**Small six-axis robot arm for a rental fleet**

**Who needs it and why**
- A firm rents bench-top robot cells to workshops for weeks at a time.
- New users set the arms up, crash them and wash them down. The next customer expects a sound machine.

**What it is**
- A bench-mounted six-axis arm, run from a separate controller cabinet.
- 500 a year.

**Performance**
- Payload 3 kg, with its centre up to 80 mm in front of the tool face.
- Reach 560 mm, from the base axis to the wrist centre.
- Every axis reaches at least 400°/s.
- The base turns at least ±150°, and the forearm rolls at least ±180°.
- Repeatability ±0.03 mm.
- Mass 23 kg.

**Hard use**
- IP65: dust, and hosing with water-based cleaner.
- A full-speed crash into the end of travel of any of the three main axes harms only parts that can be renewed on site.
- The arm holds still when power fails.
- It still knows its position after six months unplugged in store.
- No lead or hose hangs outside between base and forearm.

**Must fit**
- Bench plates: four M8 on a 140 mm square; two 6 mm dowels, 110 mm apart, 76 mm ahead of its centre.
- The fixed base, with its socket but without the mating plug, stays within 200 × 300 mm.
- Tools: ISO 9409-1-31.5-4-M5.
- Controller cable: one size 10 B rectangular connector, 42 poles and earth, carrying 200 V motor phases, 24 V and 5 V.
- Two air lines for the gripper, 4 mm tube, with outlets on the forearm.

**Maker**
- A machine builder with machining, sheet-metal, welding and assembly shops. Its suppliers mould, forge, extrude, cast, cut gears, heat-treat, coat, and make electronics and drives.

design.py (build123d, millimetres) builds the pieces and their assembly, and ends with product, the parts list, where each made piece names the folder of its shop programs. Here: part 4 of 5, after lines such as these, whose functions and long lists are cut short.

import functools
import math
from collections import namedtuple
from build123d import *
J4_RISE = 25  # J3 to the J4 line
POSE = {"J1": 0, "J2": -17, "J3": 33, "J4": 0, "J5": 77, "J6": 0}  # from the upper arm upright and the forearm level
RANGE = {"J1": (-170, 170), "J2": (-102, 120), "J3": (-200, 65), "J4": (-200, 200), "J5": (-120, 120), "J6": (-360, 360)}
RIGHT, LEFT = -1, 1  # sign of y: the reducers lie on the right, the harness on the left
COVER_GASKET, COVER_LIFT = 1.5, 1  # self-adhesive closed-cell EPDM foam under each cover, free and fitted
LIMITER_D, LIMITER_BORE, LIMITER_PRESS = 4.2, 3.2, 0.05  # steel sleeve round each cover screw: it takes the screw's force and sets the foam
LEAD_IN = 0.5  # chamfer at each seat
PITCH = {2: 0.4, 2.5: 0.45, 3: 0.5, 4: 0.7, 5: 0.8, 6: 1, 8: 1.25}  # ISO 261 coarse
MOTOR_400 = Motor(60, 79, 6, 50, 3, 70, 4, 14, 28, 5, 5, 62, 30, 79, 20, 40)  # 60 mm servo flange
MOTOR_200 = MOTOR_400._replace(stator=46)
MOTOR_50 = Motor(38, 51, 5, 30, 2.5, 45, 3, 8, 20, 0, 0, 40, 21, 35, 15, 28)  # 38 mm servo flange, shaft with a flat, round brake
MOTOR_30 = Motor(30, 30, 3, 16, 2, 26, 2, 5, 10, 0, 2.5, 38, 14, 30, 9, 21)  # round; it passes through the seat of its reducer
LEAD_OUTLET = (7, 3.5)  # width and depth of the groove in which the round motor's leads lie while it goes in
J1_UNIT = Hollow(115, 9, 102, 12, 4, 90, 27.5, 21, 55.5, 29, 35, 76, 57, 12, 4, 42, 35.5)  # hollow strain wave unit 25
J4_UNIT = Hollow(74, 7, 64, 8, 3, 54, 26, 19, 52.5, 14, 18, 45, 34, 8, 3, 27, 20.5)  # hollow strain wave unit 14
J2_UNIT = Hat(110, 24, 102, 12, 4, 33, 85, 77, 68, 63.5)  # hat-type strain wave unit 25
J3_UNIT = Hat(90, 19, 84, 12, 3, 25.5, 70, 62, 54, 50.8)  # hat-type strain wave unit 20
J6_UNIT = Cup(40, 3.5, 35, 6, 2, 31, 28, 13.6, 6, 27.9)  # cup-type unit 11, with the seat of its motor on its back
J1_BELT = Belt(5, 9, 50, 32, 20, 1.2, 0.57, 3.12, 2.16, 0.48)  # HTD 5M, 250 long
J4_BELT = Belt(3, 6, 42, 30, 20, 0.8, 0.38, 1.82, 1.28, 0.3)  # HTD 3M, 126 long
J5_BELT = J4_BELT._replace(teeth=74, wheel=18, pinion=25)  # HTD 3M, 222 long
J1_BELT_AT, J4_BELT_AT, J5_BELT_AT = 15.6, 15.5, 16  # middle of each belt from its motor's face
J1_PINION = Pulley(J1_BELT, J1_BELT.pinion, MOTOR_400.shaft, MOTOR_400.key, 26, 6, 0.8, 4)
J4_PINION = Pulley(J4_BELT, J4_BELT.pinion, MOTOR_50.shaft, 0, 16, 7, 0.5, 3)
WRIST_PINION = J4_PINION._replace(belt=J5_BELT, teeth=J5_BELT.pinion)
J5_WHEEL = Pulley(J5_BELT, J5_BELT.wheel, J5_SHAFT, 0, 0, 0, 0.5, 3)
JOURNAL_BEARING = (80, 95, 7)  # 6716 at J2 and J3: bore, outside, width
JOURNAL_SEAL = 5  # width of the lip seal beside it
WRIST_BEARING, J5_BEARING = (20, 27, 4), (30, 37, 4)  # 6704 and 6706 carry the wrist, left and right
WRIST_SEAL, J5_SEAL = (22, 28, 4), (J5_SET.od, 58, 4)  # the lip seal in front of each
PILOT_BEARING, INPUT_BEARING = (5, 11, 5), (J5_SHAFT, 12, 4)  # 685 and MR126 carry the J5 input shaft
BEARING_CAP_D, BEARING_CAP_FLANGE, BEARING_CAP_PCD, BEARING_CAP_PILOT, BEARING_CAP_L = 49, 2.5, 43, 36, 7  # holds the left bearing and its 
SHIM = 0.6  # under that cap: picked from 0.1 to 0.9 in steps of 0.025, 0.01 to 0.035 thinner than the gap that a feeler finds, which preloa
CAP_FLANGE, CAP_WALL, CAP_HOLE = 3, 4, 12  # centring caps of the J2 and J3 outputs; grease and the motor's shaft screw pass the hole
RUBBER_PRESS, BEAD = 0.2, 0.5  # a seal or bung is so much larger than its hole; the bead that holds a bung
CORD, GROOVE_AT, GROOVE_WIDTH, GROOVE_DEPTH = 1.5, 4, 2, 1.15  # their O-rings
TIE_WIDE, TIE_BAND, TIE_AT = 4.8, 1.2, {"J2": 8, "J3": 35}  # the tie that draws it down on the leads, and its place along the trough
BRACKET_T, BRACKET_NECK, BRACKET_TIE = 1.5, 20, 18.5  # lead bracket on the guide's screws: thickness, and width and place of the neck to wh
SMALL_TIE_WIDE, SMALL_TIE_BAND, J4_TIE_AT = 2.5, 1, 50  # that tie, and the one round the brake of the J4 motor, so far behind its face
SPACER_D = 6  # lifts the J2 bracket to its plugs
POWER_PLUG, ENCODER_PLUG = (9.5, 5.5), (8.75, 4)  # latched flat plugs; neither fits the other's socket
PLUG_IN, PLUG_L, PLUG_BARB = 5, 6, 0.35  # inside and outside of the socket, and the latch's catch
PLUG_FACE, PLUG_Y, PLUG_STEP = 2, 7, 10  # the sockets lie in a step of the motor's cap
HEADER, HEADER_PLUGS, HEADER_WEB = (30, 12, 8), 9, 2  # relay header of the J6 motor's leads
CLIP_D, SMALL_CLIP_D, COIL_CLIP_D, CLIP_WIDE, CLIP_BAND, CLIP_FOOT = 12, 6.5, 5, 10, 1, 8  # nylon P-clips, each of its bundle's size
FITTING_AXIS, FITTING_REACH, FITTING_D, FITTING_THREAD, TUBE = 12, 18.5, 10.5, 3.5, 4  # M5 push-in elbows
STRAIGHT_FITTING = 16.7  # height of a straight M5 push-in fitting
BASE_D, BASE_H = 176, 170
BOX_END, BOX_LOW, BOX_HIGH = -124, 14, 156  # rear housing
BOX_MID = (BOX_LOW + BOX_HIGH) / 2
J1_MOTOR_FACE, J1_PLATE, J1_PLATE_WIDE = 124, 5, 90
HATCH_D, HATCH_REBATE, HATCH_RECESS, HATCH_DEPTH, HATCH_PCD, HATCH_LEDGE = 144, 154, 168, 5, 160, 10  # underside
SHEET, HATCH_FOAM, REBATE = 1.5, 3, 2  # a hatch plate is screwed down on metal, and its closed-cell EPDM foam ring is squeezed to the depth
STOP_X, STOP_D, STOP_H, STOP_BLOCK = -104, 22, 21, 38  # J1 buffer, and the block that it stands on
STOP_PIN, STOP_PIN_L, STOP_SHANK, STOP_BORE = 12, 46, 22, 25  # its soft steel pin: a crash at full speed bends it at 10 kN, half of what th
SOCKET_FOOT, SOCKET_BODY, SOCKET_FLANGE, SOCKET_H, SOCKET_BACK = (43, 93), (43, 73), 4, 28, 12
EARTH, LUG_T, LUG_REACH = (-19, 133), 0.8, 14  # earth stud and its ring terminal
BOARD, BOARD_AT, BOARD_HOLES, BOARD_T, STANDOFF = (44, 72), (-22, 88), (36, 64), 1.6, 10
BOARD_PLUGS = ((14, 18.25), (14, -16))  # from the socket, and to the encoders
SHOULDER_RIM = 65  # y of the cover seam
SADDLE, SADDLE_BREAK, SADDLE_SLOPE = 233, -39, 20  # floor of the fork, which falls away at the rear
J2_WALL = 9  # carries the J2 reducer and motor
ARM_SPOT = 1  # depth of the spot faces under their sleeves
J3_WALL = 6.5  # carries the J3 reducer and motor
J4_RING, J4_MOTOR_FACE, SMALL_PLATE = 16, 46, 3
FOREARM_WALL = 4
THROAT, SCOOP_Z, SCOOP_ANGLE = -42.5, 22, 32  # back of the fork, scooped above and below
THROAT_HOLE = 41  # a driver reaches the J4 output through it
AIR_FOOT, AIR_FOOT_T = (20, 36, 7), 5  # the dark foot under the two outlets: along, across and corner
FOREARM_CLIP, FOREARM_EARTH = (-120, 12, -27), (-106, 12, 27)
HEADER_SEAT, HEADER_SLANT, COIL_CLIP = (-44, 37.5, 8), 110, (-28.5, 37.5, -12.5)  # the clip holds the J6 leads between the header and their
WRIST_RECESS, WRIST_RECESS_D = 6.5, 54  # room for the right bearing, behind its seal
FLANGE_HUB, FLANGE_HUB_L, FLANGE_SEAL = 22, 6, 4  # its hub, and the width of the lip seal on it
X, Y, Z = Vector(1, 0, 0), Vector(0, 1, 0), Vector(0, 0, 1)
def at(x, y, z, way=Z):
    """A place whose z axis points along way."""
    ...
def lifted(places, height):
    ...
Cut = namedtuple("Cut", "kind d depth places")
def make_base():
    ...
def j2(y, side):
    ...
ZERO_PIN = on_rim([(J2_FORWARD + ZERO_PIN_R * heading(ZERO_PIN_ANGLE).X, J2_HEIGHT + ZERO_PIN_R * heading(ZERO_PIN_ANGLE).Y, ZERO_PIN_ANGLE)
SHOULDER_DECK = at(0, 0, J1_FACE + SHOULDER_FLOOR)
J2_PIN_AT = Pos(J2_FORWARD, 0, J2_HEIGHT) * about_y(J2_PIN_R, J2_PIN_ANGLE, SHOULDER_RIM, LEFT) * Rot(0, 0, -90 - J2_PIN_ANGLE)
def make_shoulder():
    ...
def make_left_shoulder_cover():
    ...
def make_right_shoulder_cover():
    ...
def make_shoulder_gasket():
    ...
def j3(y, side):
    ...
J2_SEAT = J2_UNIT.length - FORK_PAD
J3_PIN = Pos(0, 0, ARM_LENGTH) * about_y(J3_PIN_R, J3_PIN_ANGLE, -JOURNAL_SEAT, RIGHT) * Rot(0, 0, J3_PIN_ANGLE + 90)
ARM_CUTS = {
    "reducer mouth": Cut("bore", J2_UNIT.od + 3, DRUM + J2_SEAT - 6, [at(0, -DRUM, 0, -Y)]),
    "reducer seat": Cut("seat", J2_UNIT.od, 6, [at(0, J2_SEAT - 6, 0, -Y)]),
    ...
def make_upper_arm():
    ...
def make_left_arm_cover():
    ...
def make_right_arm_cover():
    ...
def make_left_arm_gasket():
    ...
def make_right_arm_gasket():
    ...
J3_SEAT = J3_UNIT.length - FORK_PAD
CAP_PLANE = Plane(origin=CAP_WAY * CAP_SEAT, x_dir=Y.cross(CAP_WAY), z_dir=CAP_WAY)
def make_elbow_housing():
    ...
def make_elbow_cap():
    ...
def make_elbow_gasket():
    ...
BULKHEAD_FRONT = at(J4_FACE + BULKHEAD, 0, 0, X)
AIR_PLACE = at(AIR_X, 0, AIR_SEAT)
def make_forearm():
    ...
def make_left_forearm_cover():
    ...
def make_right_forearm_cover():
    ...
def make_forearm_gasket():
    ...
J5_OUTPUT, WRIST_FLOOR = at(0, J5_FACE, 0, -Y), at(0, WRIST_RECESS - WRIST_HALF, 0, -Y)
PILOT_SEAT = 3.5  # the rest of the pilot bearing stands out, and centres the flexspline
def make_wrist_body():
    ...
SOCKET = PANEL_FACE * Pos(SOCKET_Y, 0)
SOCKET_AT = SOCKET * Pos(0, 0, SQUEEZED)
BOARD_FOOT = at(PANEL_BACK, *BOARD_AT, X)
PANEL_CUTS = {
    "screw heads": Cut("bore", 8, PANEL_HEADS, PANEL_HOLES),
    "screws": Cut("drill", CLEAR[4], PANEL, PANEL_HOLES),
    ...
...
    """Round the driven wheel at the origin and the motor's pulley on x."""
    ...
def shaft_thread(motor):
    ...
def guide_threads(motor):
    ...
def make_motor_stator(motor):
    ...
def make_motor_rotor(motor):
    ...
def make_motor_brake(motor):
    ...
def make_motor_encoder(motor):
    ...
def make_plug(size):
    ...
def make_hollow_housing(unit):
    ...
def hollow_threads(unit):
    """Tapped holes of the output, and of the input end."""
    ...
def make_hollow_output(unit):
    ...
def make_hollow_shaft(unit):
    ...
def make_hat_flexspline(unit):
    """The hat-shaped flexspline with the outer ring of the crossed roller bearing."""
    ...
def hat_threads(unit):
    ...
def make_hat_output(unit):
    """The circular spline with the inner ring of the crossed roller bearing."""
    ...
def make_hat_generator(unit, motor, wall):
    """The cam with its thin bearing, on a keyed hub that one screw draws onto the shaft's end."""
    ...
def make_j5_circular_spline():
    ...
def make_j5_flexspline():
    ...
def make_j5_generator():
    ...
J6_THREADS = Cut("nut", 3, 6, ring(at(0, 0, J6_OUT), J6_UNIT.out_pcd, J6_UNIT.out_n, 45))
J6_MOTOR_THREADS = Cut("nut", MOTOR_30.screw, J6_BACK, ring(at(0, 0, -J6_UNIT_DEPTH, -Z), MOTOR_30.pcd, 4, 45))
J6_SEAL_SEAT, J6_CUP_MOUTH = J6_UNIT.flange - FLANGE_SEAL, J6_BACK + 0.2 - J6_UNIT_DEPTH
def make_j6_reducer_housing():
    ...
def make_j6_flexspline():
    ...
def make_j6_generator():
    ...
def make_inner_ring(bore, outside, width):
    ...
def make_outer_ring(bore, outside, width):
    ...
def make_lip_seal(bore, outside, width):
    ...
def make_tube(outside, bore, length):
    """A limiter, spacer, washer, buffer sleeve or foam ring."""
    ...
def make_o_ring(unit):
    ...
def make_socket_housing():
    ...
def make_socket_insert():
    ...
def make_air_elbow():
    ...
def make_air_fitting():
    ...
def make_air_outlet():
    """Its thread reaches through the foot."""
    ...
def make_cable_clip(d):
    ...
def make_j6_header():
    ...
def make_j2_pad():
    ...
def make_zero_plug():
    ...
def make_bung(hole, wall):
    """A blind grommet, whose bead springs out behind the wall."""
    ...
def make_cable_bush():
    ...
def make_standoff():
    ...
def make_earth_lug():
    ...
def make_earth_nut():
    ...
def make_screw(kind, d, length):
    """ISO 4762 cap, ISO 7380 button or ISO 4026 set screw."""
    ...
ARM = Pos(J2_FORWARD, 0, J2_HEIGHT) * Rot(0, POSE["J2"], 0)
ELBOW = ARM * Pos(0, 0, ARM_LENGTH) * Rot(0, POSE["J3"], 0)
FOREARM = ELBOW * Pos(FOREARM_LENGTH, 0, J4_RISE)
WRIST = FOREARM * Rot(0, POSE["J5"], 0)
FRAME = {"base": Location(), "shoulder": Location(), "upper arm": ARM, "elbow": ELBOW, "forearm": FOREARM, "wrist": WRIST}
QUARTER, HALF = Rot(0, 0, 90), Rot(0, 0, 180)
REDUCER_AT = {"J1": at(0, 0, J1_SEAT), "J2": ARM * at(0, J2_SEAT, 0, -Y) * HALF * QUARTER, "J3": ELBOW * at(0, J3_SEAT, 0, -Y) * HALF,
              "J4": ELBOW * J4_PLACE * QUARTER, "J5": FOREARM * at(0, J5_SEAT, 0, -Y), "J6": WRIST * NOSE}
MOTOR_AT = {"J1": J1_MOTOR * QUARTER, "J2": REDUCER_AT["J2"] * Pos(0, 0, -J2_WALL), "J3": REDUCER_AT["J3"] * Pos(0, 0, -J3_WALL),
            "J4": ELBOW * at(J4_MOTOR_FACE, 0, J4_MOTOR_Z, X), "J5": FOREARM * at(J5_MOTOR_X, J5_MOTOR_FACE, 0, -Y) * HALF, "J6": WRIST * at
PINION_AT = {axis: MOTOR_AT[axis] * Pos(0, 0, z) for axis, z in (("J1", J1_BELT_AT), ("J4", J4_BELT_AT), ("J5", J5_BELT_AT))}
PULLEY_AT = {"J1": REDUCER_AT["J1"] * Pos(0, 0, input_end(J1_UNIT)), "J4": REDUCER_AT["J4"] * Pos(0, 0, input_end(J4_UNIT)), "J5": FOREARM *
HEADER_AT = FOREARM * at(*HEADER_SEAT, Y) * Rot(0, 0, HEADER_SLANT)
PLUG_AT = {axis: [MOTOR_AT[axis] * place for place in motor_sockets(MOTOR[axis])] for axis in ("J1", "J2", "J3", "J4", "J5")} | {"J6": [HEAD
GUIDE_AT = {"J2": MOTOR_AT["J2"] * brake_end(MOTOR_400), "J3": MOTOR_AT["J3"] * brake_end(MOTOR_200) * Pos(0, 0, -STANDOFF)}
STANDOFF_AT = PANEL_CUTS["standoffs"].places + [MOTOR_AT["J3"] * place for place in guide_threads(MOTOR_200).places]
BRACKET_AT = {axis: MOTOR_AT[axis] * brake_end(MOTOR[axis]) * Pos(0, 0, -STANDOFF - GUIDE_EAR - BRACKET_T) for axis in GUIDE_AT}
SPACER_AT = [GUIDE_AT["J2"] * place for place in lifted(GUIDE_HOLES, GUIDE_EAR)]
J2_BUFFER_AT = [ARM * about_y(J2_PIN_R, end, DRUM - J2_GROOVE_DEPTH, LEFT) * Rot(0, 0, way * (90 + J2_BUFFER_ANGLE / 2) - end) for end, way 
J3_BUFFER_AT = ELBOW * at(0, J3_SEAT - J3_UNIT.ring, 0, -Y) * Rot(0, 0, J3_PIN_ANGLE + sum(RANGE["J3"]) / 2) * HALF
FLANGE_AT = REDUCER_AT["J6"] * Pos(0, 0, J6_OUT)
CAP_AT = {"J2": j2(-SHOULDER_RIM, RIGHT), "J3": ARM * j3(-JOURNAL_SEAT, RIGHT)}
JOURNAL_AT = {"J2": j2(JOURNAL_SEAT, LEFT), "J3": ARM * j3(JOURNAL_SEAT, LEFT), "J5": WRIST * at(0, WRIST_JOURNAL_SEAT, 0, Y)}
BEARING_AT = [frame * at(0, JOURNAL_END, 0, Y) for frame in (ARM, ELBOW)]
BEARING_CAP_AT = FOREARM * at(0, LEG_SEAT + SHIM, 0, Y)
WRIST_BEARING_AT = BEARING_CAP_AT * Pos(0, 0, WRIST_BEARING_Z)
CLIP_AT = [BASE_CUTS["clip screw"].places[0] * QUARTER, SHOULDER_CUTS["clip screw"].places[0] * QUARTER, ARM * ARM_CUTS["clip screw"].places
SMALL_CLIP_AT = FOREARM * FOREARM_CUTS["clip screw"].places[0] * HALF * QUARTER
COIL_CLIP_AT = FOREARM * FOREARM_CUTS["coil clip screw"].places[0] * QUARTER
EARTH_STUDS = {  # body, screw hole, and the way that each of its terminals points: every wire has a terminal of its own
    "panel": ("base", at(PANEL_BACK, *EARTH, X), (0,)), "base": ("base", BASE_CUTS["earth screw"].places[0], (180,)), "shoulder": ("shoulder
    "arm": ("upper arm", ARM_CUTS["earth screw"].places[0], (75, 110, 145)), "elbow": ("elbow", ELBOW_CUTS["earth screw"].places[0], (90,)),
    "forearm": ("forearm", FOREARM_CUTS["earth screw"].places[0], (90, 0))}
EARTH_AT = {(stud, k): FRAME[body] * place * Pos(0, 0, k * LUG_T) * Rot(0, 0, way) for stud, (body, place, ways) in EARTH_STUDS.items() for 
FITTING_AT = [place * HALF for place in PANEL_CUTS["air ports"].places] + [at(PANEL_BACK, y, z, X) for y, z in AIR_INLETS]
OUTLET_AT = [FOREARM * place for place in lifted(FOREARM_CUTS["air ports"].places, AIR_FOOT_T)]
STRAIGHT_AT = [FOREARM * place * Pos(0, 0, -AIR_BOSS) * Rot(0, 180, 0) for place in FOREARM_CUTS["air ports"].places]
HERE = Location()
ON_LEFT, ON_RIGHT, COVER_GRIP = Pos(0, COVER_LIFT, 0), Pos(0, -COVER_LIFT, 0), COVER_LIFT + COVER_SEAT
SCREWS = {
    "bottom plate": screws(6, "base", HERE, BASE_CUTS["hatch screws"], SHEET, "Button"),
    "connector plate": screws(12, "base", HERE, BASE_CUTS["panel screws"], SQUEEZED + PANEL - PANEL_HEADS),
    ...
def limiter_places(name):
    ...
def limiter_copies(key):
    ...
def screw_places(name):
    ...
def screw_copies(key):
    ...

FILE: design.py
# ================================================================ harness
# Diameters, and each lead's seat across and up: in the round bundle, flat under a cable guide, in the J4 sleeve, in the forearm's clip and in the wrist's bush.
LEADS = {"air 1": 4, "air 2": 4, "J2": 4, "J3": 4, "J4": 3, "J5": 3, "J6": 3, "bus": 2.5, "earth": 2.5, "forearm earth": 2.5, "wrist earth": 1.6}
ROUND = {"air 1": (-0.9, 3.9), "air 2": (-0.1, 0), "J2": (2.3, -3.2), "J3": (4, 0.4), "J4": (2.6, 3.6), "J5": (-4.4, 0), "J6": (-1, -4.4), "bus": (-2.6, -2.1), "earth": (-3.9, 2.7),
         "forearm earth": (2, -2.7)}
FLAT = {lead: (u, LEADS[lead] / 2) for lead, u in (("earth", -12.7), ("J6", -10), ("J5", -7), ("air 2", -3.5), ("air 1", 0.5), ("J3", 4.5), ("forearm earth", 4.5), ("J4", 8.5), ("bus", 12.5))}
NARROW = {"air 1": (-2, 2.2), "air 2": (2, 2.2), "J5": (-3.2, -1.2), "J6": (-0.9, -3.3), "bus": (3.6, -0.8), "forearm earth": (1.9, -2.8)}
FOUR = {"J5": (-1.2, -1.2), "J6": (1.2, 1.2), "bus": (1.4, -1.4), "forearm earth": (-1.4, 1.4)}
PAIR = {"J6": (-1.1, 0), "bus": (1.3, 0)}
Station = namedtuple("Station", "body point way across seats", defaults=(X, ROUND))
# Every span that moves lies between two clamps. J1 and J4 twist the loose leads on their axes, each over some 300.
# At J2 and J3 a loop under the left cover pays out between a clip and the cable guide, or the lead bracket for the motor's own leads; it keeps 20 or more of slack at the ends of the range.
# At J5 the two leads lie in a slack coil under the left cover, which winds and unwinds between a clip and the bush in the wrist's journal.
TO_J1 = [Station("base", (-50, 48, 86), X, -Y), Station("base", (-13, 48, 86), X, -Y), Station("base", (7, 22, 92), (0, -1, 0.4), -X), Station("base", (0, 0, 124), Z, -X)]
THROUGH_J1 = TO_J1 + [Station("shoulder", (0, 0, 200), Z, -X)]
TO_J2 = [Station("shoulder", (10, 18, 220), (0.6, 1, 0), -X), Station("shoulder", (37, 55, 211), (-0.2, 0.8, 0), -X), Station("shoulder", (5, 72, 232), -X, -Y), Station("shoulder", (-5, 72, 232), -X, -Y),
         Station("shoulder", (-28, 78, 252), (-0.3, 0.3, 0.9), -Y), Station("shoulder", (-39, 85, 281), (0.1, 0.1, 0.7), -Y), Station("shoulder", (-30, 88, 294), (0.9, 0.3, 0.5), -Y),
         Station("shoulder", (-12, 94, 293), (1, 0.4, -0.7), -Y), Station("shoulder", (-4, 96, 272), (-0.2, -0.1, -1), -Y)]
UNDER_J2 = [Station("shoulder", (4, 91, 249), (0.7, -0.1, -0.4), -Y), Station("shoulder", (22, 91, 250), (0.8, 0.1, 0.6), -Y), Station("upper arm", (2, 99, -39), (-0.1, -0.5, 1), -X, FLAT)]
TO_J3 = [Station("upper arm", (0, 84, -MOTOR_FLAT), -Y, -X, FLAT), Station("upper arm", (0, 38, -MOTOR_FLAT), -Y, -X, FLAT), Station("upper arm", (-24, 8, -39), (-0.7, -0.2, 0.4), Y),
         Station("upper arm", (-49, 8, 2), Z, Y), Station("upper arm", (-28, 18, 62), (0.4, 0.2, 1), Y), Station("upper arm", (-14, 40, 128), (0.8, 0.6, 0.8), (1, 1, 0))]
UP_THE_ARM = [Station("upper arm", (-8, 72, 191), Z), Station("upper arm", (-8, 72, 201), Z)]
BEFORE_J3 = [Station("upper arm", (22, 77, 235), (0.3, 0.3, 0.9), (1, 0, -1)), Station("upper arm", (17, 82, 253), (-1, 0.3, 1), (1, 0, 1))]
OVER_J3 = [Station("elbow", (-17, 81, 0), -X, Z, FLAT)]
INTO_ELBOW = [Station("elbow", (-MOTOR_FLAT, 68, 0), -Y, Z, FLAT), Station("elbow", (-MOTOR_FLAT, 22, 0), -Y, Z, FLAT)]
UNDER_J3 = [Station("elbow", (-MOTOR_FLAT - 1, 1, -21), (0.3, 0, -1), -Y, FLAT), Station("elbow", (2, -2, -38), X, -Y, FLAT)]
TO_J4 = [Station("elbow", (34, -3, -17), (0.4, -0.3, 1), -Y, FLAT), Station("elbow", (35, 0, 10), Z, Y, NARROW)]
THROUGH_J4 = [Station("elbow", (49, 0, J4_RISE), X, Y, NARROW), Station("forearm", (-165, 0, 0), X, Y, NARROW)]

TO_J5 = [Station("forearm", (FOREARM_CLIP[0] + end * CLIP_WIDE / 2, 16.25, -15.75), X, Y, FOUR) for end in (-1, 1)]
TO_J6 = [*[Station("forearm", (COIL_CLIP[0] + end * CLIP_WIDE / 2, 41, -23), X, -Z, PAIR) for end in (-1, 1)], Station("forearm", (0, 43, -21), (1, 0, 0.2), -Z, PAIR),
         Station("forearm", (18, 43, 0), Z, X, PAIR), Station("forearm", (-2, 46, 25), (-0.8, 0, 0.2), Z, PAIR), Station("forearm", (-40, 47, 3), (0.2, 0, -0.7), -X, PAIR),
         Station("forearm", (-8, 51, -5), (0.8, -0.2, 0.5), (0.6, 0, -0.8), PAIR), Station("wrist", (0, 39, 0), -Y, X, PAIR), Station("wrist", (0, MOTOR_30.frame / 2 - LEAD_OUTLET[1], 0), -Y, X, PAIR)]


def xyz(vector):
    return [round(v, 4) for v in vector]


def spot(frame, point=(0, 0, 0)):
    return xyz((frame * Pos(point)).position)


def aim(frame, way=Z):
    return xyz(((frame * Pos(way)).position - frame.position).normalized())


def via(body, point, way, frame=None):
    frame = frame or FRAME[body]
    return [body, spot(frame, point), aim(frame, way)]


def along(lead, stations):
    """The points of one lead where it runs in the bundle."""
    points = []
    for body, point, way, across, seats in stations:
        up = Vector(way).cross(Vector(across)).normalized()
        u, v = seats[lead]
        points.append(via(body, Vector(point) + up.cross(Vector(way)).normalized() * u + up * v, way))
    return points


def plug_end(axis, socket, leaving=False):
    """Socket 0 takes power and brake; in socket 1 the encoder bus arrives and leaves side by side."""
    body = {"J1": "base", "J2": "upper arm", "J3": "elbow", "J4": "elbow", "J5": "forearm", "J6": "forearm"}[axis]
    return via(body, (socket * (1.3 if leaving else -1.3), 0, PLUG_L), Z if leaving else -Z, PLUG_AT[axis][socket])


def pin(y, z):
    return via("base", (y, -z, -SOCKET_BACK), -Z, SOCKET_AT)


def harness():
    def cable(lead, colour, *points):
        return {"d": LEADS[lead], "finish": colour, "through": list(points)}

    def header_end(socket):
        return via("forearm", (0, 0, -HEADER[1]), Z, PLUG_AT["J6"][socket])

    def lug_end(stud, k=0):
        """The lead that arrives ends in a stud's first terminal; the others start from theirs."""
        return via(EARTH_STUDS[stud][0], (LUG_REACH, 0, 2.2), X if k else -X, EARTH_AT[stud, k])

    def tied(axis, lead, leaving=False):
        """Where a lead of the J2 or J3 motor lies under the tie of its bracket."""
        across = PLUG_Y + (1.3 if leaving else -1.3) if lead == "bus" else -PLUG_Y
        return via(SCREWS[f"{axis} guide"].body, (BRACKET_TIE, across, -LEADS[lead] / 2), X if leaving else -X, BRACKET_AT[axis])

    power, signal, earth, air = "orange plastic", "grey plastic", "green plastic", "blue plastic"
    to_shoulder = THROUGH_J1 + TO_J2
    to_arm = to_shoulder + UNDER_J2 + TO_J3 + UP_THE_ARM
    across_j3, across_j4 = BEFORE_J3 + OVER_J3 + INTO_ELBOW, UNDER_J3 + TO_J4 + THROUGH_J4
    to_elbow = to_arm + across_j3
    to_forearm = to_elbow + across_j4
    return [
        cable("J2", power, pin(8, -22), via("base", (-80, 39, 54), (0.9, 0.3, -0.6)), via("base", (-52, 42, 31), (0.2, -0.3, -1)), plug_end("J1", 0)),
        cable("J2", power, pin(0, -14), *along("J2", to_shoulder), via("upper arm", (-25, 94, -63), (1, 0.1, -0.8)), via("upper arm", (-5, 96, -63), (1, 0.1, 0.8)),
              tied("J2", "J2"), plug_end("J2", 0)),
        cable("J3", power, pin(8, 8), *along("J3", to_arm + BEFORE_J3), via("elbow", (-23, 87, 31), (-0.8, -0.2, -0.2)), via("elbow", (-33, 78, 18), (0.1, -0.4, -0.7)), tied("J3", "J3"), plug_end("J3", 0)),
        cable("J4", power, pin(0, 8), *along("J4", to_elbow), via("elbow", (-33, 12, 15), (-0.1, -0.3, 0.7)), via("elbow", (-29, 18, 38), (0.7, -0.4, 1)), plug_end("J4", 0)),
        cable("J5", power, pin(8, 2), *along("J5", to_forearm + TO_J5), via("forearm", (-100, 30, -3), (0, 0.7, 0.7)), plug_end("J5", 0)),
        cable("J6", power, pin(0, 2), *along("J6", to_forearm + TO_J5), via("forearm", (-100, 32, -2), (-0.1, 0.9, 0.9)), via("forearm", (-78, 43, 16), (1, -0.2, -0.1)), via("forearm", (-41, 38, 28), (0.9, 0.3, -0.4)),
              header_end(0)),
        cable("J6", power, plug_end("J6", 0, True), via("forearm", (-42, 41, -13), (-0.1, -0.1, -1)), via("forearm", (-39.5, 41, -19.5), (1, 0.1, -0.9)), *along("J6", TO_J6)),
        cable("bus", signal, pin(-10, 20), via("base", (-101, 1.5, 105), -Y), via("base", (*BOARD_PLUGS[0], STANDOFF + BOARD_T), -Z, BOARD_FOOT)),
        cable("bus", signal, via("base", (*BOARD_PLUGS[1], STANDOFF + BOARD_T), Z, BOARD_FOOT), via("base", (-95, 8, 58), (0, 1, -1)), via("base", (-76, 33, 24), (1, 0, -0.6)), plug_end("J1", 1)),
        cable("bus", signal, plug_end("J1", 1, True), via("base", (-68, 45, 41), (-0.3, 0.3, 1)), *along("bus", to_shoulder), via("upper arm", (-16, 98, -63), (1, 0, -0.1)),
              tied("J2", "bus"), plug_end("J2", 1)),
        cable("bus", signal, plug_end("J2", 1, True), tied("J2", "bus", True), via("upper arm", (0, 97, -31), (-1, -0.1, -0.3)), *along("bus", TO_J3 + UP_THE_ARM + BEFORE_J3),
              via("elbow", (-4, 84, -7), (-0.3, 0.2, -0.8)), via("elbow", (-19, 84, -26), (-0.7, 0, 0)), via("elbow", (-31, 77, -14), (0.1, -0.4, 0.6)), tied("J3", "bus"), plug_end("J3", 1)),
        cable("bus", signal, plug_end("J3", 1, True), tied("J3", "bus", True), via("elbow", (-32, 78, 2), (-0.2, 0, 0.8)), *along("bus", INTO_ELBOW), via("elbow", (-35, 13, 23), (-0.1, 0.1, 1)),
              via("elbow", (-30, 20, 45), (0.2, -0.1, 1)), plug_end("J4", 1)),
        cable("bus", signal, plug_end("J4", 1, True), via("elbow", (-18, 19, 54), (1, 0.2, -0.5)), via("elbow", ((MOTOR_50.brake_d + LEADS["bus"]) / 2, 0, -J4_TIE_AT), Z, MOTOR_AT["J4"]),
              via("elbow", (12, 23, 48), (1, 0.2, -0.3)), via("elbow", (31, 22, 34), (0.5, -0.3, -0.8)), via("elbow", (37, 12, 25), (0.5, -0.9, -0.2)), *along("bus", THROUGH_J4 + TO_J5), via("forearm", (-102, 28, -12), (0.3, 1, 0.5)), plug_end("J5", 1)),
        cable("bus", signal, plug_end("J5", 1, True), via("forearm", (-100, 41, 4), (-0.1, 0.2, 0.9)), via("forearm", (-81, 45, 21), (1, -0.2, 0.5)), via("forearm", (-55, 38, 29), (0.8, 0.3, -0.4)), header_end(1)),
        cable("bus", signal, plug_end("J6", 1, True), *along("bus", TO_J6)),
        cable("earth", earth, pin(8, 24), via("base", (-102, 22, 122), (0, -0.5, 1)), lug_end("panel")),
        cable("earth", earth, pin(11, 24), via("base", (-70, 42, 97), (1, 0.5, -0.3)), via("base", (-22, 62, 82), (1, 0, 0)), lug_end("base")),
        cable("earth", earth, pin(5, 24), *along("earth", THROUGH_J1), via("shoulder", (-3, -18, 219), (-0.3, -0.8, 0)), via("shoulder", (-22, -58, 214), (-0.5, -1, 0.1)),
              via("shoulder", (-28, -73, 231), (0.1, 0.1, 0.9)), lug_end("shoulder")),
        cable("earth", earth, lug_end("shoulder", 1), via("shoulder", (32, -73, 231), (0, 0, -1)), via("shoulder", (30, -55, 215), (0, 1, 0)),
              *along("earth", TO_J2[1:] + UNDER_J2 + TO_J3), via("upper arm", (14, 63, 165), (0.5, 0.4, 0.6)), lug_end("arm")),
        cable("earth", earth, lug_end("arm", 2), via("upper arm", (-1, 70, 184), (-0.9, 0.4, -0.4)), via("upper arm", (-10, 74, 186), (-0.7, 0.3, 0.8)), *along("earth", UP_THE_ARM + across_j3 + UNDER_J3),
              via("elbow", (38, 22, -12), (0.5, 0.3, 1)), lug_end("elbow")),
        cable("forearm earth", earth, lug_end("arm", 1), via("upper arm", (6, 69, 177), (-0.7, 0.1, -0.3)), via("upper arm", (-2, 70, 178), (-0.9, 0.1, 0.7)),
              *along("forearm earth", UP_THE_ARM + across_j3 + across_j4 + TO_J5), via("forearm", (-103, 15, -3), (0.2, 0, 0.9)), lug_end("forearm")),
        cable("wrist earth", earth, lug_end("forearm", 1), via("forearm", (-78, 30, 25), (0.7, 0.8, 0.1)), via("forearm", (-62, 37, 25), (1, 0.1, 0.2)), via("forearm", (-42, 39, 25), (1, 0.4, 0)), header_end(0)),
        *[cable(lead, air, via("base", (FITTING_REACH - 2, 0, FITTING_AXIS), X, FITTING_AT[2 + k]), via("base", (-97, 36, 50 + 10 * k), (1, 0.8, 1)), *along(lead, to_forearm),
                via("forearm", (0, 0, STRAIGHT_FITTING), -Z, STRAIGHT_AT[k])) for k, lead in enumerate(("air 1", "air 2"))],
    ]


# ================================================================ lists for the shop
MOTOR_NAME = {"J1": ("400 W motor", 1), "J2": ("400 W motor", 2), "J3": ("200 W motor", 1), "J4": ("50 W motor", 1), "J5": ("50 W motor", 2), "J6": ("30 W round motor", 1)}
YELLOW, BLACK = "#f9b612 paint", "#333335 paint"


def motor_copies(axis, parts=("stator", "rotor", "brake", "encoder")):
    name, k = MOTOR_NAME[axis]
    return [f"{name} {part}-{k}" for part in parts]


def motor_case(axis):
    return motor_copies(axis, ("stator", "brake", "encoder"))


def plugs(axis):
    return [f"Power plug-{axis[1]}", f"Encoder plug-{axis[1]}"]


def rings(bearing, k=1):
    return [f"{bearing} outer ring-{k}", f"{bearing} inner ring-{k}"]


def lugs(stud):
    return [f"Earth lug-{k}" for k, (name, _) in enumerate(EARTH_AT, 1) if name == stud]


def fitting(*numbers):
    return [f"Air elbow-{k}" for k in numbers]


def threads(cut, male=False):
    return [{"male": male, "d": cut.d, "pitch": PITCH[cut.d], "from": spot(place), "to": spot(place, (0, 0, -cut.depth))} for place in cut.places]


def made(material, finish, *names):
    return {name: {"folder": name.lower().replace(" ", "_"), "material": material, "finish": finish} for name in names}


def bought(name, material, finish, grams, **more):
    return {"bought": name, "material": material, "finish": finish, "grams": grams, **more}


def motor_pieces(motor, watts, torque, grams):
    name = f"short build-in AC servo motor {watts} W, {torque} N m, 6000 rpm, {motor.frame} mm frame, with 24 V brake and 17-bit absolute encoder"
    round_case = motor.corner == motor.frame
    end = threads(shaft_thread(motor)) if motor.tap else []
    back = threads(guide_threads(motor)) if motor.key else []
    piece = f"{watts} W {'round motor' if round_case else 'motor'}"
    return {f"{piece} stator": bought(name, "steel", "black paint", round(0.56 * grams)), f"{piece} rotor": bought(name, "steel", "bright steel", round(0.2 * grams), threads=end),
            f"{piece} brake": bought(name, "steel", "aluminium", round(0.21 * grams), threads=back), f"{piece} encoder": bought(name, "pbt", "black plastic", round(0.03 * grams))}


def pulley_piece(pulley, grams):
    name = f"timing pulley HTD {pulley.belt.pitch}M, {pulley.teeth} teeth, {pulley.belt.width} mm belt, bore {pulley.bore}, {'short hub, one flange' if pulley.hub else 'no hub, two flanges'}"
    return bought(name, "aluminium 6061", "aluminium", grams, threads=threads(Cut("nut", pulley.screw, 4, lifted([set_screw_tip(pulley)], 4))))


def belt_piece(belt, grams):
    return bought(f"timing belt round-tooth {belt.pitch} mm, {belt.width} wide, endless, {belt.teeth * belt.pitch} long, {belt.teeth} teeth", "rubber", "black rubber", grams, flexible=True)


def bearing_pieces(piece, number, sizes, grams):
    name = f"sealed ball bearing {number}, {' x '.join(map(str, sizes))}"
    return {f"{piece} {part} ring": bought(name, "bearing steel", "bright steel", round(share * grams, 1)) for part, share in (("inner", 0.35), ("outer", 0.65))}


def put(copies, frame=HERE, way=Z, travel=250):
    return {"put": [copies] if isinstance(copies, str) else copies, "from": aim(frame, way), "travel": travel}


def steer(copies, frame, *moves):
    """Several straight moves, from the piece's place outward."""
    return {"put": [copies] if isinstance(copies, str) else copies, "path": [xyz(Vector(aim(frame, move)) * Vector(move).length) for move in moves]}


def drive_in(key):
    return put(screw_copies(key), SCREWS[key].places[0])


def group(name, first, *steps):
    return {"group": name, "steps": [{"put": [first] if isinstance(first, str) else first}, *steps]}


def hinge(name, on, moves, frame, way=Z):
    joint = {"name": name, "type": "hinge", "on": on, "moves": moves, "at": spot(frame), "axis": aim(frame, way)}
    return joint | ({"range": [end - POSE[name] for end in RANGE[name]]} if name in RANGE else {})


def posed(seconds, **angles):
    return {"move": {axis: angle - POSE[axis] for axis, angle in angles.items()}, "seconds": seconds}


def unit_copies(axis):
    parts = {"J1": ("housing", "output", "input shaft"), "J2": ("flexspline", "output", "wave generator"), "J5": ("circular spline", "flexspline", "wave generator"),
             "J6": ("housing", "flexspline", "wave generator")}
    return [f"{axis} reducer {part}-1" for part in parts[{"J4": "J1", "J3": "J2"}.get(axis, axis)]]


def belt_motor(axis, pinion, *more):
    """A motor gets its plate and pulley on the bench."""
    return group(f"{axis} drive", motor_copies(axis), put(f"{axis} motor plate-1", MOTOR_AT[axis]), drive_in(f"{axis} motor"), put(pinion, MOTOR_AT[axis]), drive_in(f"{axis} pinion"), *more)


def hollow_reducer(axis):
    return group(f"{axis} gear", unit_copies(axis), put(f"{axis} pulley-1", REDUCER_AT[axis], -Z), drive_in(f"{axis} pulley"))


def fill_drum(axis, k):
    return [put(unit_copies(axis), way=-Y), drive_in(f"{axis} reducer"), put(rings("Support bearing", k), way=Y), put(f"Lip seal-{k}", way=Y)]


def close_fork(axis, k, standoffs=(), spacers=()):
    """With the drum in its fork, the cap centres it from the right; motor and journal follow from the left, and the shaft screw goes through the cap's hole."""
    return [group(f"{axis} cap", f"{axis} cap-1", put(f"{axis} O-ring-1", way=Y, travel=30)), put(f"@{axis} cap", way=-Y), drive_in(f"{axis} output"),
            put(motor_copies(axis), way=Y), drive_in(f"{axis} motor"), drive_in(f"{axis} shaft"), put(f"Grease bung-{k}", way=-Y), *standoffs,
            put(f"Cable guide-{k}", way=Y), put(f"Journal-{k}", way=Y), drive_in(f"{axis} journal"), {"put": [f"Cable tie-{k}"], "in_place": "tied"}, *spacers,
            put(f"Lead bracket-{k}", way=Y), drive_in(f"{axis} guide"), plug_in(axis), {"put": [f"Bracket tie-{k}"], "in_place": "tied"}]


def plug_in(axis, *aside):
    return steer(plugs(axis), MOTOR_AT[axis], X * (PLUG_IN + 1), *aside, -Z * 150)


def close_cover(key, gasket):
    """A cover gets its limiters and its gasket on the bench."""
    seat = SCREWS[key].places[0]
    return [group(key, f"{key.capitalize()}-1", put(limiter_copies(key), seat, -Z), put(gasket, seat, -Z)), put(f"@{key}", seat), drive_in(key)]


if __name__ == "__main__":
    stator_400, rotor_400, brake_400, encoder_400 = make_motor_stator(MOTOR_400), make_motor_rotor(MOTOR_400), make_motor_brake(MOTOR_400), make_motor_encoder(MOTOR_400)
    stator_50, rotor_50, brake_50, encoder_50 = make_motor_stator(MOTOR_50), make_motor_rotor(MOTOR_50), make_motor_brake(MOTOR_50), make_motor_encoder(MOTOR_50)
    journal, cable_guide, cable_tie, lead_bracket, bracket_tie = make_journal(), make_cable_guide(), make_cable_tie(), make_lead_bracket(), make_bracket_tie()
    shoulder_gasket, forearm_gasket = make_shoulder_gasket(), make_forearm_gasket()
    inner_ring, outer_ring, lip_seal = make_inner_ring(*JOURNAL_BEARING), make_outer_ring(*JOURNAL_BEARING), make_lip_seal(*JOURNAL_BEARING[:2], JOURNAL_SEAL)
    power_plug, encoder_plug, cable_clip, standoff = make_plug(POWER_PLUG), make_plug(ENCODER_PLUG), make_cable_clip(CLIP_D), make_standoff()
    earth_lug, grease_bung, air_elbow, air_fitting = make_earth_lug(), make_bung(CAP_HOLE, CAP_FLANGE), make_air_elbow(), make_air_fitting()
    spacer, air_outlet, j2_buffer = make_tube(SPACER_D, LIMITER_BORE, STANDOFF), make_air_outlet(), make_j2_buffer()
    limiter, long_limiter = make_tube(LIMITER_D, LIMITER_BORE, COVER_GRIP), make_tube(LIMITER_D, LIMITER_BORE, COVER_GRIP + ARM_SPOT)
    button_m3x6 = make_screw("Button", 3, 6)
    button_m3x8 = make_screw("Button", 3, 8)
    button_m3x16 = make_screw("Button", 3, 16)
    button_m4x6 = make_screw("Button", 4, 6)
    button_m4x8 = make_screw("Button", 4, 8)
    cap_m2x6 = make_screw("Cap", 2, 6)
    cap_m2_5x6 = make_screw("Cap", 2.5, 6)
    cap_m3x8 = make_screw("Cap", 3, 8)
    cap_m3x10 = make_screw("Cap", 3, 10)
    cap_m3x12 = make_screw("Cap", 3, 12)
    cap_m3x16 = make_screw("Cap", 3, 16)
    cap_m3x20 = make_screw("Cap", 3, 20)
    cap_m3x25 = make_screw("Cap", 3, 25)
    cap_m4x10 = make_screw("Cap", 4, 10)
    cap_m4x12 = make_screw("Cap", 4, 12)
    cap_m4x16 = make_screw("Cap", 4, 16)
    cap_m4x20 = make_screw("Cap", 4, 20)
    cap_m4x25 = make_screw("Cap", 4, 25)
    cap_m4x30 = make_screw("Cap", 4, 30)
    cap_m5x10 = make_screw("Cap", 5, 10)
    cap_m5x16 = make_screw("Cap", 5, 16)
    set_m3x4 = make_screw("Set", 3, 4)
    set_m4x4 = make_screw("Set", 4, 4)
    assembly = Compound(children=[
        HERE * make_base(),  # Base-1
        Pos(0, 0, HATCH_DEPTH) * make_bottom_gasket(),  # Bottom gasket-1
        Pos(0, 0, HATCH_DEPTH - SHEET) * make_bottom_plate(),  # Bottom plate-1
        at(BOX_END, 0, BOX_MID, -X) * make_connector_gasket(),  # Connector gasket-1
        HERE * make_connector_plate(),  # Connector plate-1
        SOCKET * make_socket_gasket(),  # Socket gasket-1
        SOCKET_AT * make_socket_housing(),  # Robot socket housing-1
        SOCKET_AT * make_socket_insert(),  # Robot socket insert-1
        *[place * standoff for place in STANDOFF_AT],  # Standoff
        BOARD_FOOT * Pos(0, 0, STANDOFF) * make_encoder_board(),  # Encoder board-1
        *[place * earth_lug for place in EARTH_AT.values()],  # Earth lug
        PANEL_CUTS["earth stud"].places[0] * make_earth_nut(),  # Earth nut-1
        Pos(STOP_X, 0, BASE_H + STOP_H - STOP_PIN_L) * make_j1_stop_pin(),  # J1 stop pin-1
        Pos(STOP_X, 0, BASE_H) * make_tube(STOP_D, STOP_PIN - RUBBER_PRESS, STOP_H),  # J1 buffer-1
        J1_MOTOR * make_j1_motor_plate(),  # J1 motor plate-1
        *[MOTOR_AT[axis] * stator_400 for axis in ("J1", "J2")],  # 400 W motor stator
        *[MOTOR_AT[axis] * rotor_400 for axis in ("J1", "J2")],  # 400 W motor rotor
        *[MOTOR_AT[axis] * brake_400 for axis in ("J1", "J2")],  # 400 W motor brake
        *[MOTOR_AT[axis] * encoder_400 for axis in ("J1", "J2")],  # 400 W motor encoder
        PINION_AT["J1"] * make_flanged_pulley(J1_PINION),  # J1 motor pulley-1
        Pos(0, 0, J1_MOTOR_FACE + J1_BELT_AT) * HALF * make_belt(J1_BELT),  # J1 belt-1
        PULLEY_AT["J1"] * make_j1_pulley(),  # J1 pulley-1
        REDUCER_AT["J1"] * make_hollow_housing(J1_UNIT),  # J1 reducer housing-1
        REDUCER_AT["J1"] * make_hollow_output(J1_UNIT),  # J1 reducer output-1
        REDUCER_AT["J1"] * make_hollow_shaft(J1_UNIT),  # J1 reducer input shaft-1
        HERE * make_shoulder(),  # Shoulder-1
        SHOULDER_DECK * make_j1_sleeve(),  # J1 sleeve-1
        Pos(0, 0, SADDLE - HATCH_FOAM) * make_saddle_gasket(),  # Saddle gasket-1
        Pos(0, 0, SADDLE) * make_saddle_plate(),  # Saddle plate-1
        *[Pos(0, y, 0) * shoulder_gasket for y in (0, -2 * SHOULDER_RIM - COVER_GASKET)],  # Shoulder gasket
        ON_LEFT * make_left_shoulder_cover(),  # Left shoulder cover-1
        ON_RIGHT * make_right_shoulder_cover(),  # Right shoulder cover-1
        ZERO_PIN[0] * Pos(0, 0, COVER_GRIP) * make_zero_plug(),  # Zero pin plug-1
        CAP_AT["J2"] * make_j2_cap(),  # J2 cap-1
        CAP_AT["J2"] * Pos(0, 0, -GROOVE_AT) * make_o_ring(J2_UNIT),  # J2 O-ring-1
        REDUCER_AT["J2"] * make_hat_flexspline(J2_UNIT),  # J2 reducer flexspline-1
        j2(J2_SEAT, RIGHT) * make_hat_output(J2_UNIT),  # J2 reducer output-1
        REDUCER_AT["J2"] * make_hat_generator(J2_UNIT, MOTOR_400, J2_WALL),  # J2 reducer wave generator-1
        *[JOURNAL_AT[axis] * journal for axis in ("J2", "J3")],  # Journal
        *[place * cable_guide for place in GUIDE_AT.values()],  # Cable guide
        *[place * Pos(0, 0, TIE_AT[axis]) * cable_tie for axis, place in GUIDE_AT.items()],  # Cable tie
        *[place * spacer for place in SPACER_AT],  # Spacer
        *[place * lead_bracket for place in BRACKET_AT.values()],  # Lead bracket
        *[place * at(BRACKET_TIE, 0, 0, X) * bracket_tie for place in BRACKET_AT.values()],  # Bracket tie
        MOTOR_AT["J4"] * Pos(0, 0, -J4_TIE_AT) * make_motor_tie(),  # Motor tie-1
        *[place * inner_ring for place in BEARING_AT],  # Support bearing inner ring
        *[place * outer_ring for place in BEARING_AT],  # Support bearing outer ring
        *[place * lip_seal for place in lifted(BEARING_AT, JOURNAL_BEARING[2])],  # Lip seal
        ARM * make_upper_arm(),  # Upper arm-1
        ARM * make_left_arm_gasket(),  # Left arm gasket-1
        ARM * make_right_arm_gasket(),  # Right arm gasket-1
        ARM * ON_LEFT * make_left_arm_cover(),  # Left arm cover-1
        ARM * ON_RIGHT * make_right_arm_cover(),  # Right arm cover-1
        ARM * ARM_CUTS["pad seat"].places[0] * make_j2_pad(),  # J2 pad-1
        J2_PIN_AT * make_j2_stop_pin(),  # J2 stop pin-1
        *[place * j2_buffer for place in J2_BUFFER_AT],  # J2 buffer

        ARM * J3_PIN * make_j3_stop_pin(),  # J3 stop pin-1
        J3_BUFFER_AT * make_j3_buffer(),  # J3 buffer-1
        CAP_AT["J3"] * make_j3_cap(),  # J3 cap-1
        CAP_AT["J3"] * Pos(0, 0, -GROOVE_AT) * make_o_ring(J3_UNIT),  # J3 O-ring-1
        REDUCER_AT["J3"] * make_hat_flexspline(J3_UNIT),  # J3 reducer flexspline-1
        ARM * j3(J3_SEAT, RIGHT) * make_hat_output(J3_UNIT),  # J3 reducer output-1
        REDUCER_AT["J3"] * make_hat_generator(J3_UNIT, MOTOR_200, J3_WALL),  # J3 reducer wave generator-1
        MOTOR_AT["J3"] * make_motor_stator(MOTOR_200),  # 200 W motor stator-1
        MOTOR_AT["J3"] * make_motor_rotor(MOTOR_200),  # 200 W motor rotor-1
        MOTOR_AT["J3"] * make_motor_brake(MOTOR_200),  # 200 W motor brake-1
        MOTOR_AT["J3"] * make_motor_encoder(MOTOR_200),  # 200 W motor encoder-1
        ELBOW * make_elbow_housing(),  # Elbow housing-1
        ELBOW * CAP_PLANE.location * make_elbow_gasket(),  # Elbow gasket-1
        ELBOW * CAP_PLANE.offset(COVER_LIFT).location * make_elbow_cap(),  # Elbow cap-1
        MOTOR_AT["J4"] * QUARTER * make_j4_motor_plate(),  # J4 motor plate-1
        MOTOR_AT["J4"] * QUARTER * MOUTH_AT * make_bell_mouth(),  # Bell mouth-1
        MOTOR_AT["J5"] * make_j5_motor_plate(),  # J5 motor plate-1
        *[MOTOR_AT[axis] * stator_50 for axis in ("J4", "J5")],  # 50 W motor stator
        *[MOTOR_AT[axis] * rotor_50 for axis in ("J4", "J5")],  # 50 W motor rotor
        *[MOTOR_AT[axis] * brake_50 for axis in ("J4", "J5")],  # 50 W motor brake
        *[MOTOR_AT[axis] * encoder_50 for axis in ("J4", "J5")],  # 50 W motor encoder
        PINION_AT["J4"] * make_flanged_pulley(J4_PINION),  # J4 motor pulley-1
        PINION_AT["J5"] * make_flanged_pulley(WRIST_PINION),  # Wrist motor pulley-1
        ELBOW * at(J4_MOTOR_FACE + J4_BELT_AT, 0, J4_RISE, X) * QUARTER * make_belt(J4_BELT),  # J4 belt-1
        PULLEY_AT["J4"] * make_j4_pulley(),  # J4 pulley-1
        REDUCER_AT["J4"] * make_hollow_housing(J4_UNIT),  # J4 reducer housing-1
        REDUCER_AT["J4"] * make_hollow_output(J4_UNIT),  # J4 reducer output-1
        REDUCER_AT["J4"] * make_hollow_shaft(J4_UNIT),  # J4 reducer input shaft-1
        FOREARM * make_forearm(),  # Forearm-1
        FOREARM * BULKHEAD_FRONT * make_j4_sleeve(),  # J4 sleeve-1
        FOREARM * at(THROAT, 0, 0, X) * make_bung(THROAT_HOLE, FOREARM_WALL),  # Throat cap-1
        *[FOREARM * Rot(turn, 0, 0) * forearm_gasket for turn in (0, 180)],  # Forearm gasket
        FOREARM * ON_LEFT * make_left_forearm_cover(),  # Left forearm cover-1
        FOREARM * Rot(180, 0, 0) * ON_LEFT * make_right_forearm_cover(),  # Right forearm cover-1
        PULLEY_AT["J5"] * HALF * make_belt(J5_BELT),  # J5 belt-1
        PULLEY_AT["J5"] * make_flanged_pulley(J5_WHEEL),  # J5 pulley-1
        REDUCER_AT["J5"] * make_j5_circular_spline(),  # J5 reducer circular spline-1
        WRIST * at(0, J5_SEAT, 0, -Y) * make_j5_flexspline(),  # J5 reducer flexspline-1
        REDUCER_AT["J5"] * make_j5_generator(),  # J5 reducer wave generator-1
        REDUCER_AT["J5"] * make_j5_carrier(),  # J5 carrier-1
        REDUCER_AT["J5"] * make_j5_input_shaft(),  # J5 input shaft-1
        REDUCER_AT["J5"] * make_j5_input_cover(),  # J5 input cover-1
        REDUCER_AT["J5"] * Pos(0, 0, J5_NOSE) * make_inner_ring(*J5_BEARING),  # J5 bearing inner ring-1
        REDUCER_AT["J5"] * Pos(0, 0, J5_NOSE) * make_outer_ring(*J5_BEARING),  # J5 bearing outer ring-1
        REDUCER_AT["J5"] * Pos(0, 0, J5_INPUT) * make_inner_ring(*INPUT_BEARING),  # Input bearing inner ring-1
        REDUCER_AT["J5"] * Pos(0, 0, J5_INPUT) * make_outer_ring(*INPUT_BEARING),  # Input bearing outer ring-1
        WRIST * J5_OUTPUT * Pos(0, 0, -PILOT_SEAT) * make_inner_ring(*PILOT_BEARING),  # Pilot bearing inner ring-1
        WRIST * J5_OUTPUT * Pos(0, 0, -PILOT_SEAT) * make_outer_ring(*PILOT_BEARING),  # Pilot bearing outer ring-1
        JOURNAL_AT["J5"] * make_wrist_journal(),  # Wrist journal-1
        BEARING_CAP_AT * make_wrist_bearing_cap(),  # Wrist bearing cap-1
        BEARING_CAP_AT * Pos(0, 0, -SHIM) * make_wrist_shim(),  # Wrist shim-1
        BEARING_CAP_AT * at(0, 0, WRIST_SEAL[2] - BEARING_CAP_L, -Z) * make_lip_seal(*WRIST_SEAL),  # Wrist seal-1
        WRIST * WRIST_FLOOR * Pos(0, 0, WRIST_RECESS - J5_SEAL[2]) * make_lip_seal(*J5_SEAL),  # J5 seal-1
        WRIST_BEARING_AT * Pos(0, 0, WRIST_BEARING[2] + LEAD_IN) * make_cable_bush(),  # Cable bush-1
        WRIST_BEARING_AT * make_inner_ring(*WRIST_BEARING),  # Wrist bearing inner ring-1
        WRIST_BEARING_AT * make_outer_ring(*WRIST_BEARING),  # Wrist bearing outer ring-1
        WRIST * make_wrist_body(),  # Wrist body-1
        MOTOR_AT["J6"] * make_motor_stator(MOTOR_30),  # 30 W round motor stator-1
        MOTOR_AT["J6"] * make_motor_rotor(MOTOR_30),  # 30 W round motor rotor-1
        MOTOR_AT["J6"] * make_motor_brake(MOTOR_30),  # 30 W round motor brake-1
        MOTOR_AT["J6"] * make_motor_encoder(MOTOR_30),  # 30 W round motor encoder-1
        REDUCER_AT["J6"] * make_j6_reducer_housing(),  # J6 reducer housing-1
        REDUCER_AT["J6"] * make_j6_flexspline(),  # J6 reducer flexspline-1
        REDUCER_AT["J6"] * make_j6_generator(),  # J6 reducer wave generator-1
        REDUCER_AT["J6"] * Pos(0, 0, J6_SEAL_SEAT) * make_lip_seal(FLANGE_HUB, J6_UNIT.out, FLANGE_SEAL),  # Flange seal-1
        FLANGE_AT * make_tool_flange(),  # Tool flange-1
        *[places[0] * power_plug for places in PLUG_AT.values()],  # Power plug
        *[places[1] * encoder_plug for places in PLUG_AT.values()],  # Encoder plug
        *[place * cable_clip for place in CLIP_AT],  # Cable clip
        SMALL_CLIP_AT * make_cable_clip(SMALL_CLIP_D),  # Small clip-1
        COIL_CLIP_AT * make_cable_clip(COIL_CLIP_D),  # Coil clip-1
        HEADER_AT * make_j6_header(),  # J6 header-1
        *[place * grease_bung for place in lifted(CAP_AT.values(), CAP_FLANGE)],  # Grease bung
        *[place * air_elbow for place in FITTING_AT],  # Air elbow
        *[place * air_fitting for place in STRAIGHT_AT],  # Air fitting
        FOREARM * AIR_PLACE * make_outlet_foot(),  # Outlet foot-1
        *[place * air_outlet for place in OUTLET_AT],  # Air outlet
        *[place * limiter for place in limiter_places("Limiter")],  # Limiter
        *[place * long_limiter for place in limiter_places("Long limiter")],  # Long limiter
        *[place * button_m3x6 for place in screw_places("Button screw M3x6")],  # Button screw M3x6
        *[place * button_m3x8 for place in screw_places("Button screw M3x8")],  # Button screw M3x8
        *[place * button_m3x16 for place in screw_places("Button screw M3x16")],  # Button screw M3x16
        *[place * button_m4x6 for place in screw_places("Button screw M4x6")],  # Button screw M4x6
        *[place * button_m4x8 for place in screw_places("Button screw M4x8")],  # Button screw M4x8
        *[place * cap_m2x6 for place in screw_places("Cap screw M2x6")],  # Cap screw M2x6
        *[place * cap_m2_5x6 for place in screw_places("Cap screw M2.5x6")],  # Cap screw M2.5x6
        *[place * cap_m3x8 for place in screw_places("Cap screw M3x8")],  # Cap screw M3x8
        *[place * cap_m3x10 for place in screw_places("Cap screw M3x10")],  # Cap screw M3x10
        *[place * cap_m3x12 for place in screw_places("Cap screw M3x12")],  # Cap screw M3x12
        *[place * cap_m3x16 for place in screw_places("Cap screw M3x16")],  # Cap screw M3x16
        *[place * cap_m3x20 for place in screw_places("Cap screw M3x20")],  # Cap screw M3x20
        *[place * cap_m3x25 for place in screw_places("Cap screw M3x25")],  # Cap screw M3x25
        *[place * cap_m4x10 for place in screw_places("Cap screw M4x10")],  # Cap screw M4x10
        *[place * cap_m4x12 for place in screw_places("Cap screw M4x12")],  # Cap screw M4x12
        *[place * cap_m4x16 for place in screw_places("Cap screw M4x16")],  # Cap screw M4x16
        *[place * cap_m4x20 for place in screw_places("Cap screw M4x20")],  # Cap screw M4x20
        *[place * cap_m4x25 for place in screw_places("Cap screw M4x25")],  # Cap screw M4x25
        *[place * cap_m4x30 for place in screw_places("Cap screw M4x30")],  # Cap screw M4x30
        *[place * cap_m5x10 for place in screw_places("Cap screw M5x10")],  # Cap screw M5x10
        *[place * cap_m5x16 for place in screw_places("Cap screw M5x16")],  # Cap screw M5x16
        *[place * set_m3x4 for place in screw_places("Set screw M3x4")],  # Set screw M3x4
        *[place * set_m4x4 for place in screw_places("Set screw M4x4")],  # Set screw M4x4
    ])

    reducers = {  # name as sold, then the grams and tapped holes of its three parts
        "J1": ("strain wave reducer, hollow unit 25, 50 to 1, 39 N m, bore 29", (1428, 420, 200), (None, *hollow_threads(J1_UNIT))),
        "J2": ("strain wave reducer, hat unit 25 with crossed roller bearing, 80 to 1, 63 N m", (740, 470, 260), (None, hat_threads(J2_UNIT), None)),
        "J3": ("strain wave reducer, hat unit 20 with crossed roller bearing, 50 to 1, 25 N m", (380, 300, 170), (None, hat_threads(J3_UNIT), None)),
        "J4": ("strain wave reducer, hollow unit 14, 50 to 1, 5.4 N m, bore 14", (483, 142, 74), (None, *hollow_threads(J4_UNIT))),
        "J5": ("strain wave reducer, extra-short cup component set 14, 80 to 1, 5.4 N m", (31, 9, 20), (None, None, None)),
        "J6": ("strain wave reducer, cup unit 11 with output bearing, 50 to 1, 3.5 N m", (55, 37, 23), (J6_MOTOR_THREADS, J6_THREADS, None)),
    }
    socket = "rectangular connector size 10 B, 42 poles and earth, 10 A, bulkhead housing with two levers"
    pieces = {
        **made("aluminium A356", BLACK, "Base"),  # the foundry treats all six castings to T6 before they are machined
        **made("aluminium A356", YELLOW, "Shoulder", "Upper arm", "Elbow housing", "Forearm", "Wrist body"),
        **made("ABS", YELLOW, "Left shoulder cover", "Right shoulder cover", "Left arm cover", "Right arm cover", "Elbow cap", "Left forearm cover", "Right forearm cover"),
        **made("aluminium 6061-T6", "aluminium", "Connector plate", "J1 pulley", "J4 pulley", "J2 cap", "J3 cap", "J4 sleeve", "J5 carrier", "J5 input cover", "Wrist bearing cap"),
        **made("aluminium 1050-H14", "aluminium", "J2 buffer", "J3 buffer"),
        **made("aluminium 5052-H32", "black paint", "Outlet foot"),
        **made("alloy steel 42CrMo4", "zinc steel", "J2 stop pin", "J3 stop pin"),
        **made("stainless steel 304", "bright steel", "Wrist shim"),
        **made("steel C45", "nickel", "Journal", "Wrist journal"),
        **made("steel C45", "blackened steel", "Tool flange", "J5 input shaft"),
        **made("steel C45", "zinc steel", "J1 stop pin"),  # not hardened, so that it bends
        **made("mild steel S235", "zinc steel", "J1 motor plate", "J4 motor plate", "J5 motor plate"),
        **made("steel DC01", "zinc steel", "Bottom plate", "Lead bracket"),
        **made("steel DC01", YELLOW, "Saddle plate"),
        **made("rubber NBR", "black rubber", "Connector gasket", "Socket gasket"),
        **made("foam", "black rubber", "Bottom gasket", "Saddle gasket", "Shoulder gasket", "Left arm gasket", "Right arm gasket", "Elbow gasket", "Forearm gasket"),
        **made("acetal (POM)", "white plastic", "J1 sleeve", "Bell mouth"),
        **made("PA6", "black plastic", "Cable guide"),
        **made("FR4", "green plastic", "Encoder board"),
        **motor_pieces(MOTOR_400, 400, 1.27, 1600), **motor_pieces(MOTOR_200, 200, 0.64, 1250), **motor_pieces(MOTOR_50, 50, 0.16, 470), **motor_pieces(MOTOR_30, 30, 0.0955, 220),
        **{copy[:-2]: bought(name, "alloy steel", finish, grams, threads=threads(cut) if cut else [])
           for axis, (name, weights, cuts) in reducers.items() for copy, grams, cut, finish in zip(unit_copies(axis), weights, cuts, ("blackened steel", "bright steel", "bright steel"))},
        "J1 motor pulley": pulley_piece(J1_PINION, 26), "J4 motor pulley": pulley_piece(J4_PINION, 7), "Wrist motor pulley": pulley_piece(WRIST_PINION, 9), "J5 pulley": pulley_piece(J5_WHEEL, 4),
        "J1 belt": belt_piece(J1_BELT, 9), "J4 belt": belt_piece(J4_BELT, 2), "J5 belt": belt_piece(J5_BELT, 3),
        **bearing_pieces("Support bearing", 6716, JOURNAL_BEARING, 85), **bearing_pieces("Wrist bearing", 6704, WRIST_BEARING, 6),
        **bearing_pieces("J5 bearing", 6706, J5_BEARING, 8), **bearing_pieces("Input bearing", "MR126", INPUT_BEARING, 2), **bearing_pieces("Pilot bearing", 685, PILOT_BEARING, 2),
        "Wrist seal": bought("grease lip seal 22 x 28 x 4, NBR", "rubber NBR", "black rubber", 1.3), "J5 seal": bought("grease lip seal 50 x 58 x 4, NBR", "rubber NBR", "black rubber", 4.5),
        "Lip seal": bought("grease lip seal 80 x 95 x 5, NBR", "rubber NBR", "black rubber", 8), "Flange seal": bought("grease lip seal 22 x 28 x 4, NBR", "rubber NBR", "black rubber", 1.3),
        "J2 O-ring": {"bought": "ORING 65.5x1.5"}, "J3 O-ring": {"bought": "ORING 51.5x1.5"},
        "Robot socket housing": bought(socket, "aluminium", "light grey paint", 170), "Robot socket insert": bought(socket, "pc", "light grey plastic", 70),
        "Power plug": bought("latched crimp plug, keyed, 2 x 3 poles at 2.5 mm, 250 V, 6.5 A (10 A peak)", "pa6", "black plastic", 1),
        "Encoder plug": bought("latched crimp plug, keyed, 2 x 5 poles at 1.25 mm, 50 V, 1 A", "pa6", "white plastic", 0.5),
        "Air elbow": bought("push-in elbow M5, short thread, 4 mm tube, swivelling", "brass", "black plastic", 5.2, threads=threads(Cut("nut", 5, FITTING_THREAD, [HERE]), True)),
        "Air fitting": bought("push-in fitting M5, short thread, 4 mm tube, straight", "brass", "nickel", 5, threads=threads(Cut("nut", 5, FITTING_THREAD, [HERE]), True)),
        "Air outlet": bought("push-in fitting M5, long thread with sealant, 4 mm tube, straight, flared release sleeve, black", "brass", "black plastic", 6,
                             threads=threads(Cut("nut", 5, FITTING_THREAD + AIR_FOOT_T, [HERE]), True)),
        "Cable clip": bought("nylon P-clip 12 mm, 10 wide, M4", "pa6", "black plastic", 1, flexible=True),
        "Small clip": bought("nylon P-clip 6.5 mm, 10 wide, M4", "pa6", "black plastic", 0.6, flexible=True),
        "Coil clip": bought("nylon P-clip 5 mm, 10 wide, M4", "pa6", "black plastic", 0.5, flexible=True),
        "Bracket tie": bought("cable tie 2.5 x 100, heat stabilised", "pa6", "black plastic", 0.3, flexible=True),
        "Motor tie": bought("cable tie 2.5 x 200, heat stabilised", "pa6", "black plastic", 0.5, flexible=True),
        "Spacer": bought("round spacer for M3, 6 x 3.2 x 10", "brass", "nickel", 1.7),
        "Cable tie": bought("cable tie 4.8 x 300, heat stabilised", "pa6", "black plastic", 1.6, flexible=True),
        "Cable bush": bought("slit strain relief sleeve for a 14 mm hole, bore 5.2, NBR", "rubber NBR", "black rubber", 2.7),
        "J6 header": bought("relay header for the power and the encoder plug, 250 V, 6.5 A, for M4", "pa6", "black plastic", 3),
        "Limiter": bought("compression limiter for M3, 4.2 x 3.2 x 4", "steel", "zinc steel", 0.2), "Long limiter": bought("compression limiter for M3, 4.2 x 3.2 x 5", "steel", "zinc steel", 0.2),
        "Standoff": bought("hexagon standoff M3 x 10, stud 4", "brass", "nickel", 2, threads=threads(Cut("nut", 3, 4, [HERE]), True) + threads(Cut("nut", 3, 6, [at(0, 0, STANDOFF)]))),
        "Earth lug": bought("ring terminal M4, 0.5 to 1.5 mm2", "copper", "nickel", 1), "Earth nut": {"bought": "ISO4032 M4"},
        "J1 buffer": bought("polyurethane buffer sleeve 22 x 11.8 x 21, 90 Shore A", "rubber", "black rubber", 7),
        "J2 pad": bought("rubber stop pad 22 x 7 with a moulded-in steel washer, for M4", "rubber", "black rubber", 3),
        "Zero pin plug": bought("ribbed protective plug with pull stem, for a 5 mm hole", "silicone", "#8c1420 plastic", 0.6),
        "Throat cap": bought("blind grommet for a 41 mm hole, NBR", "rubber NBR", "black rubber", 4), "Grease bung": bought("blind grommet for a 12 mm hole, NBR", "rubber NBR", "black rubber", 0.5),
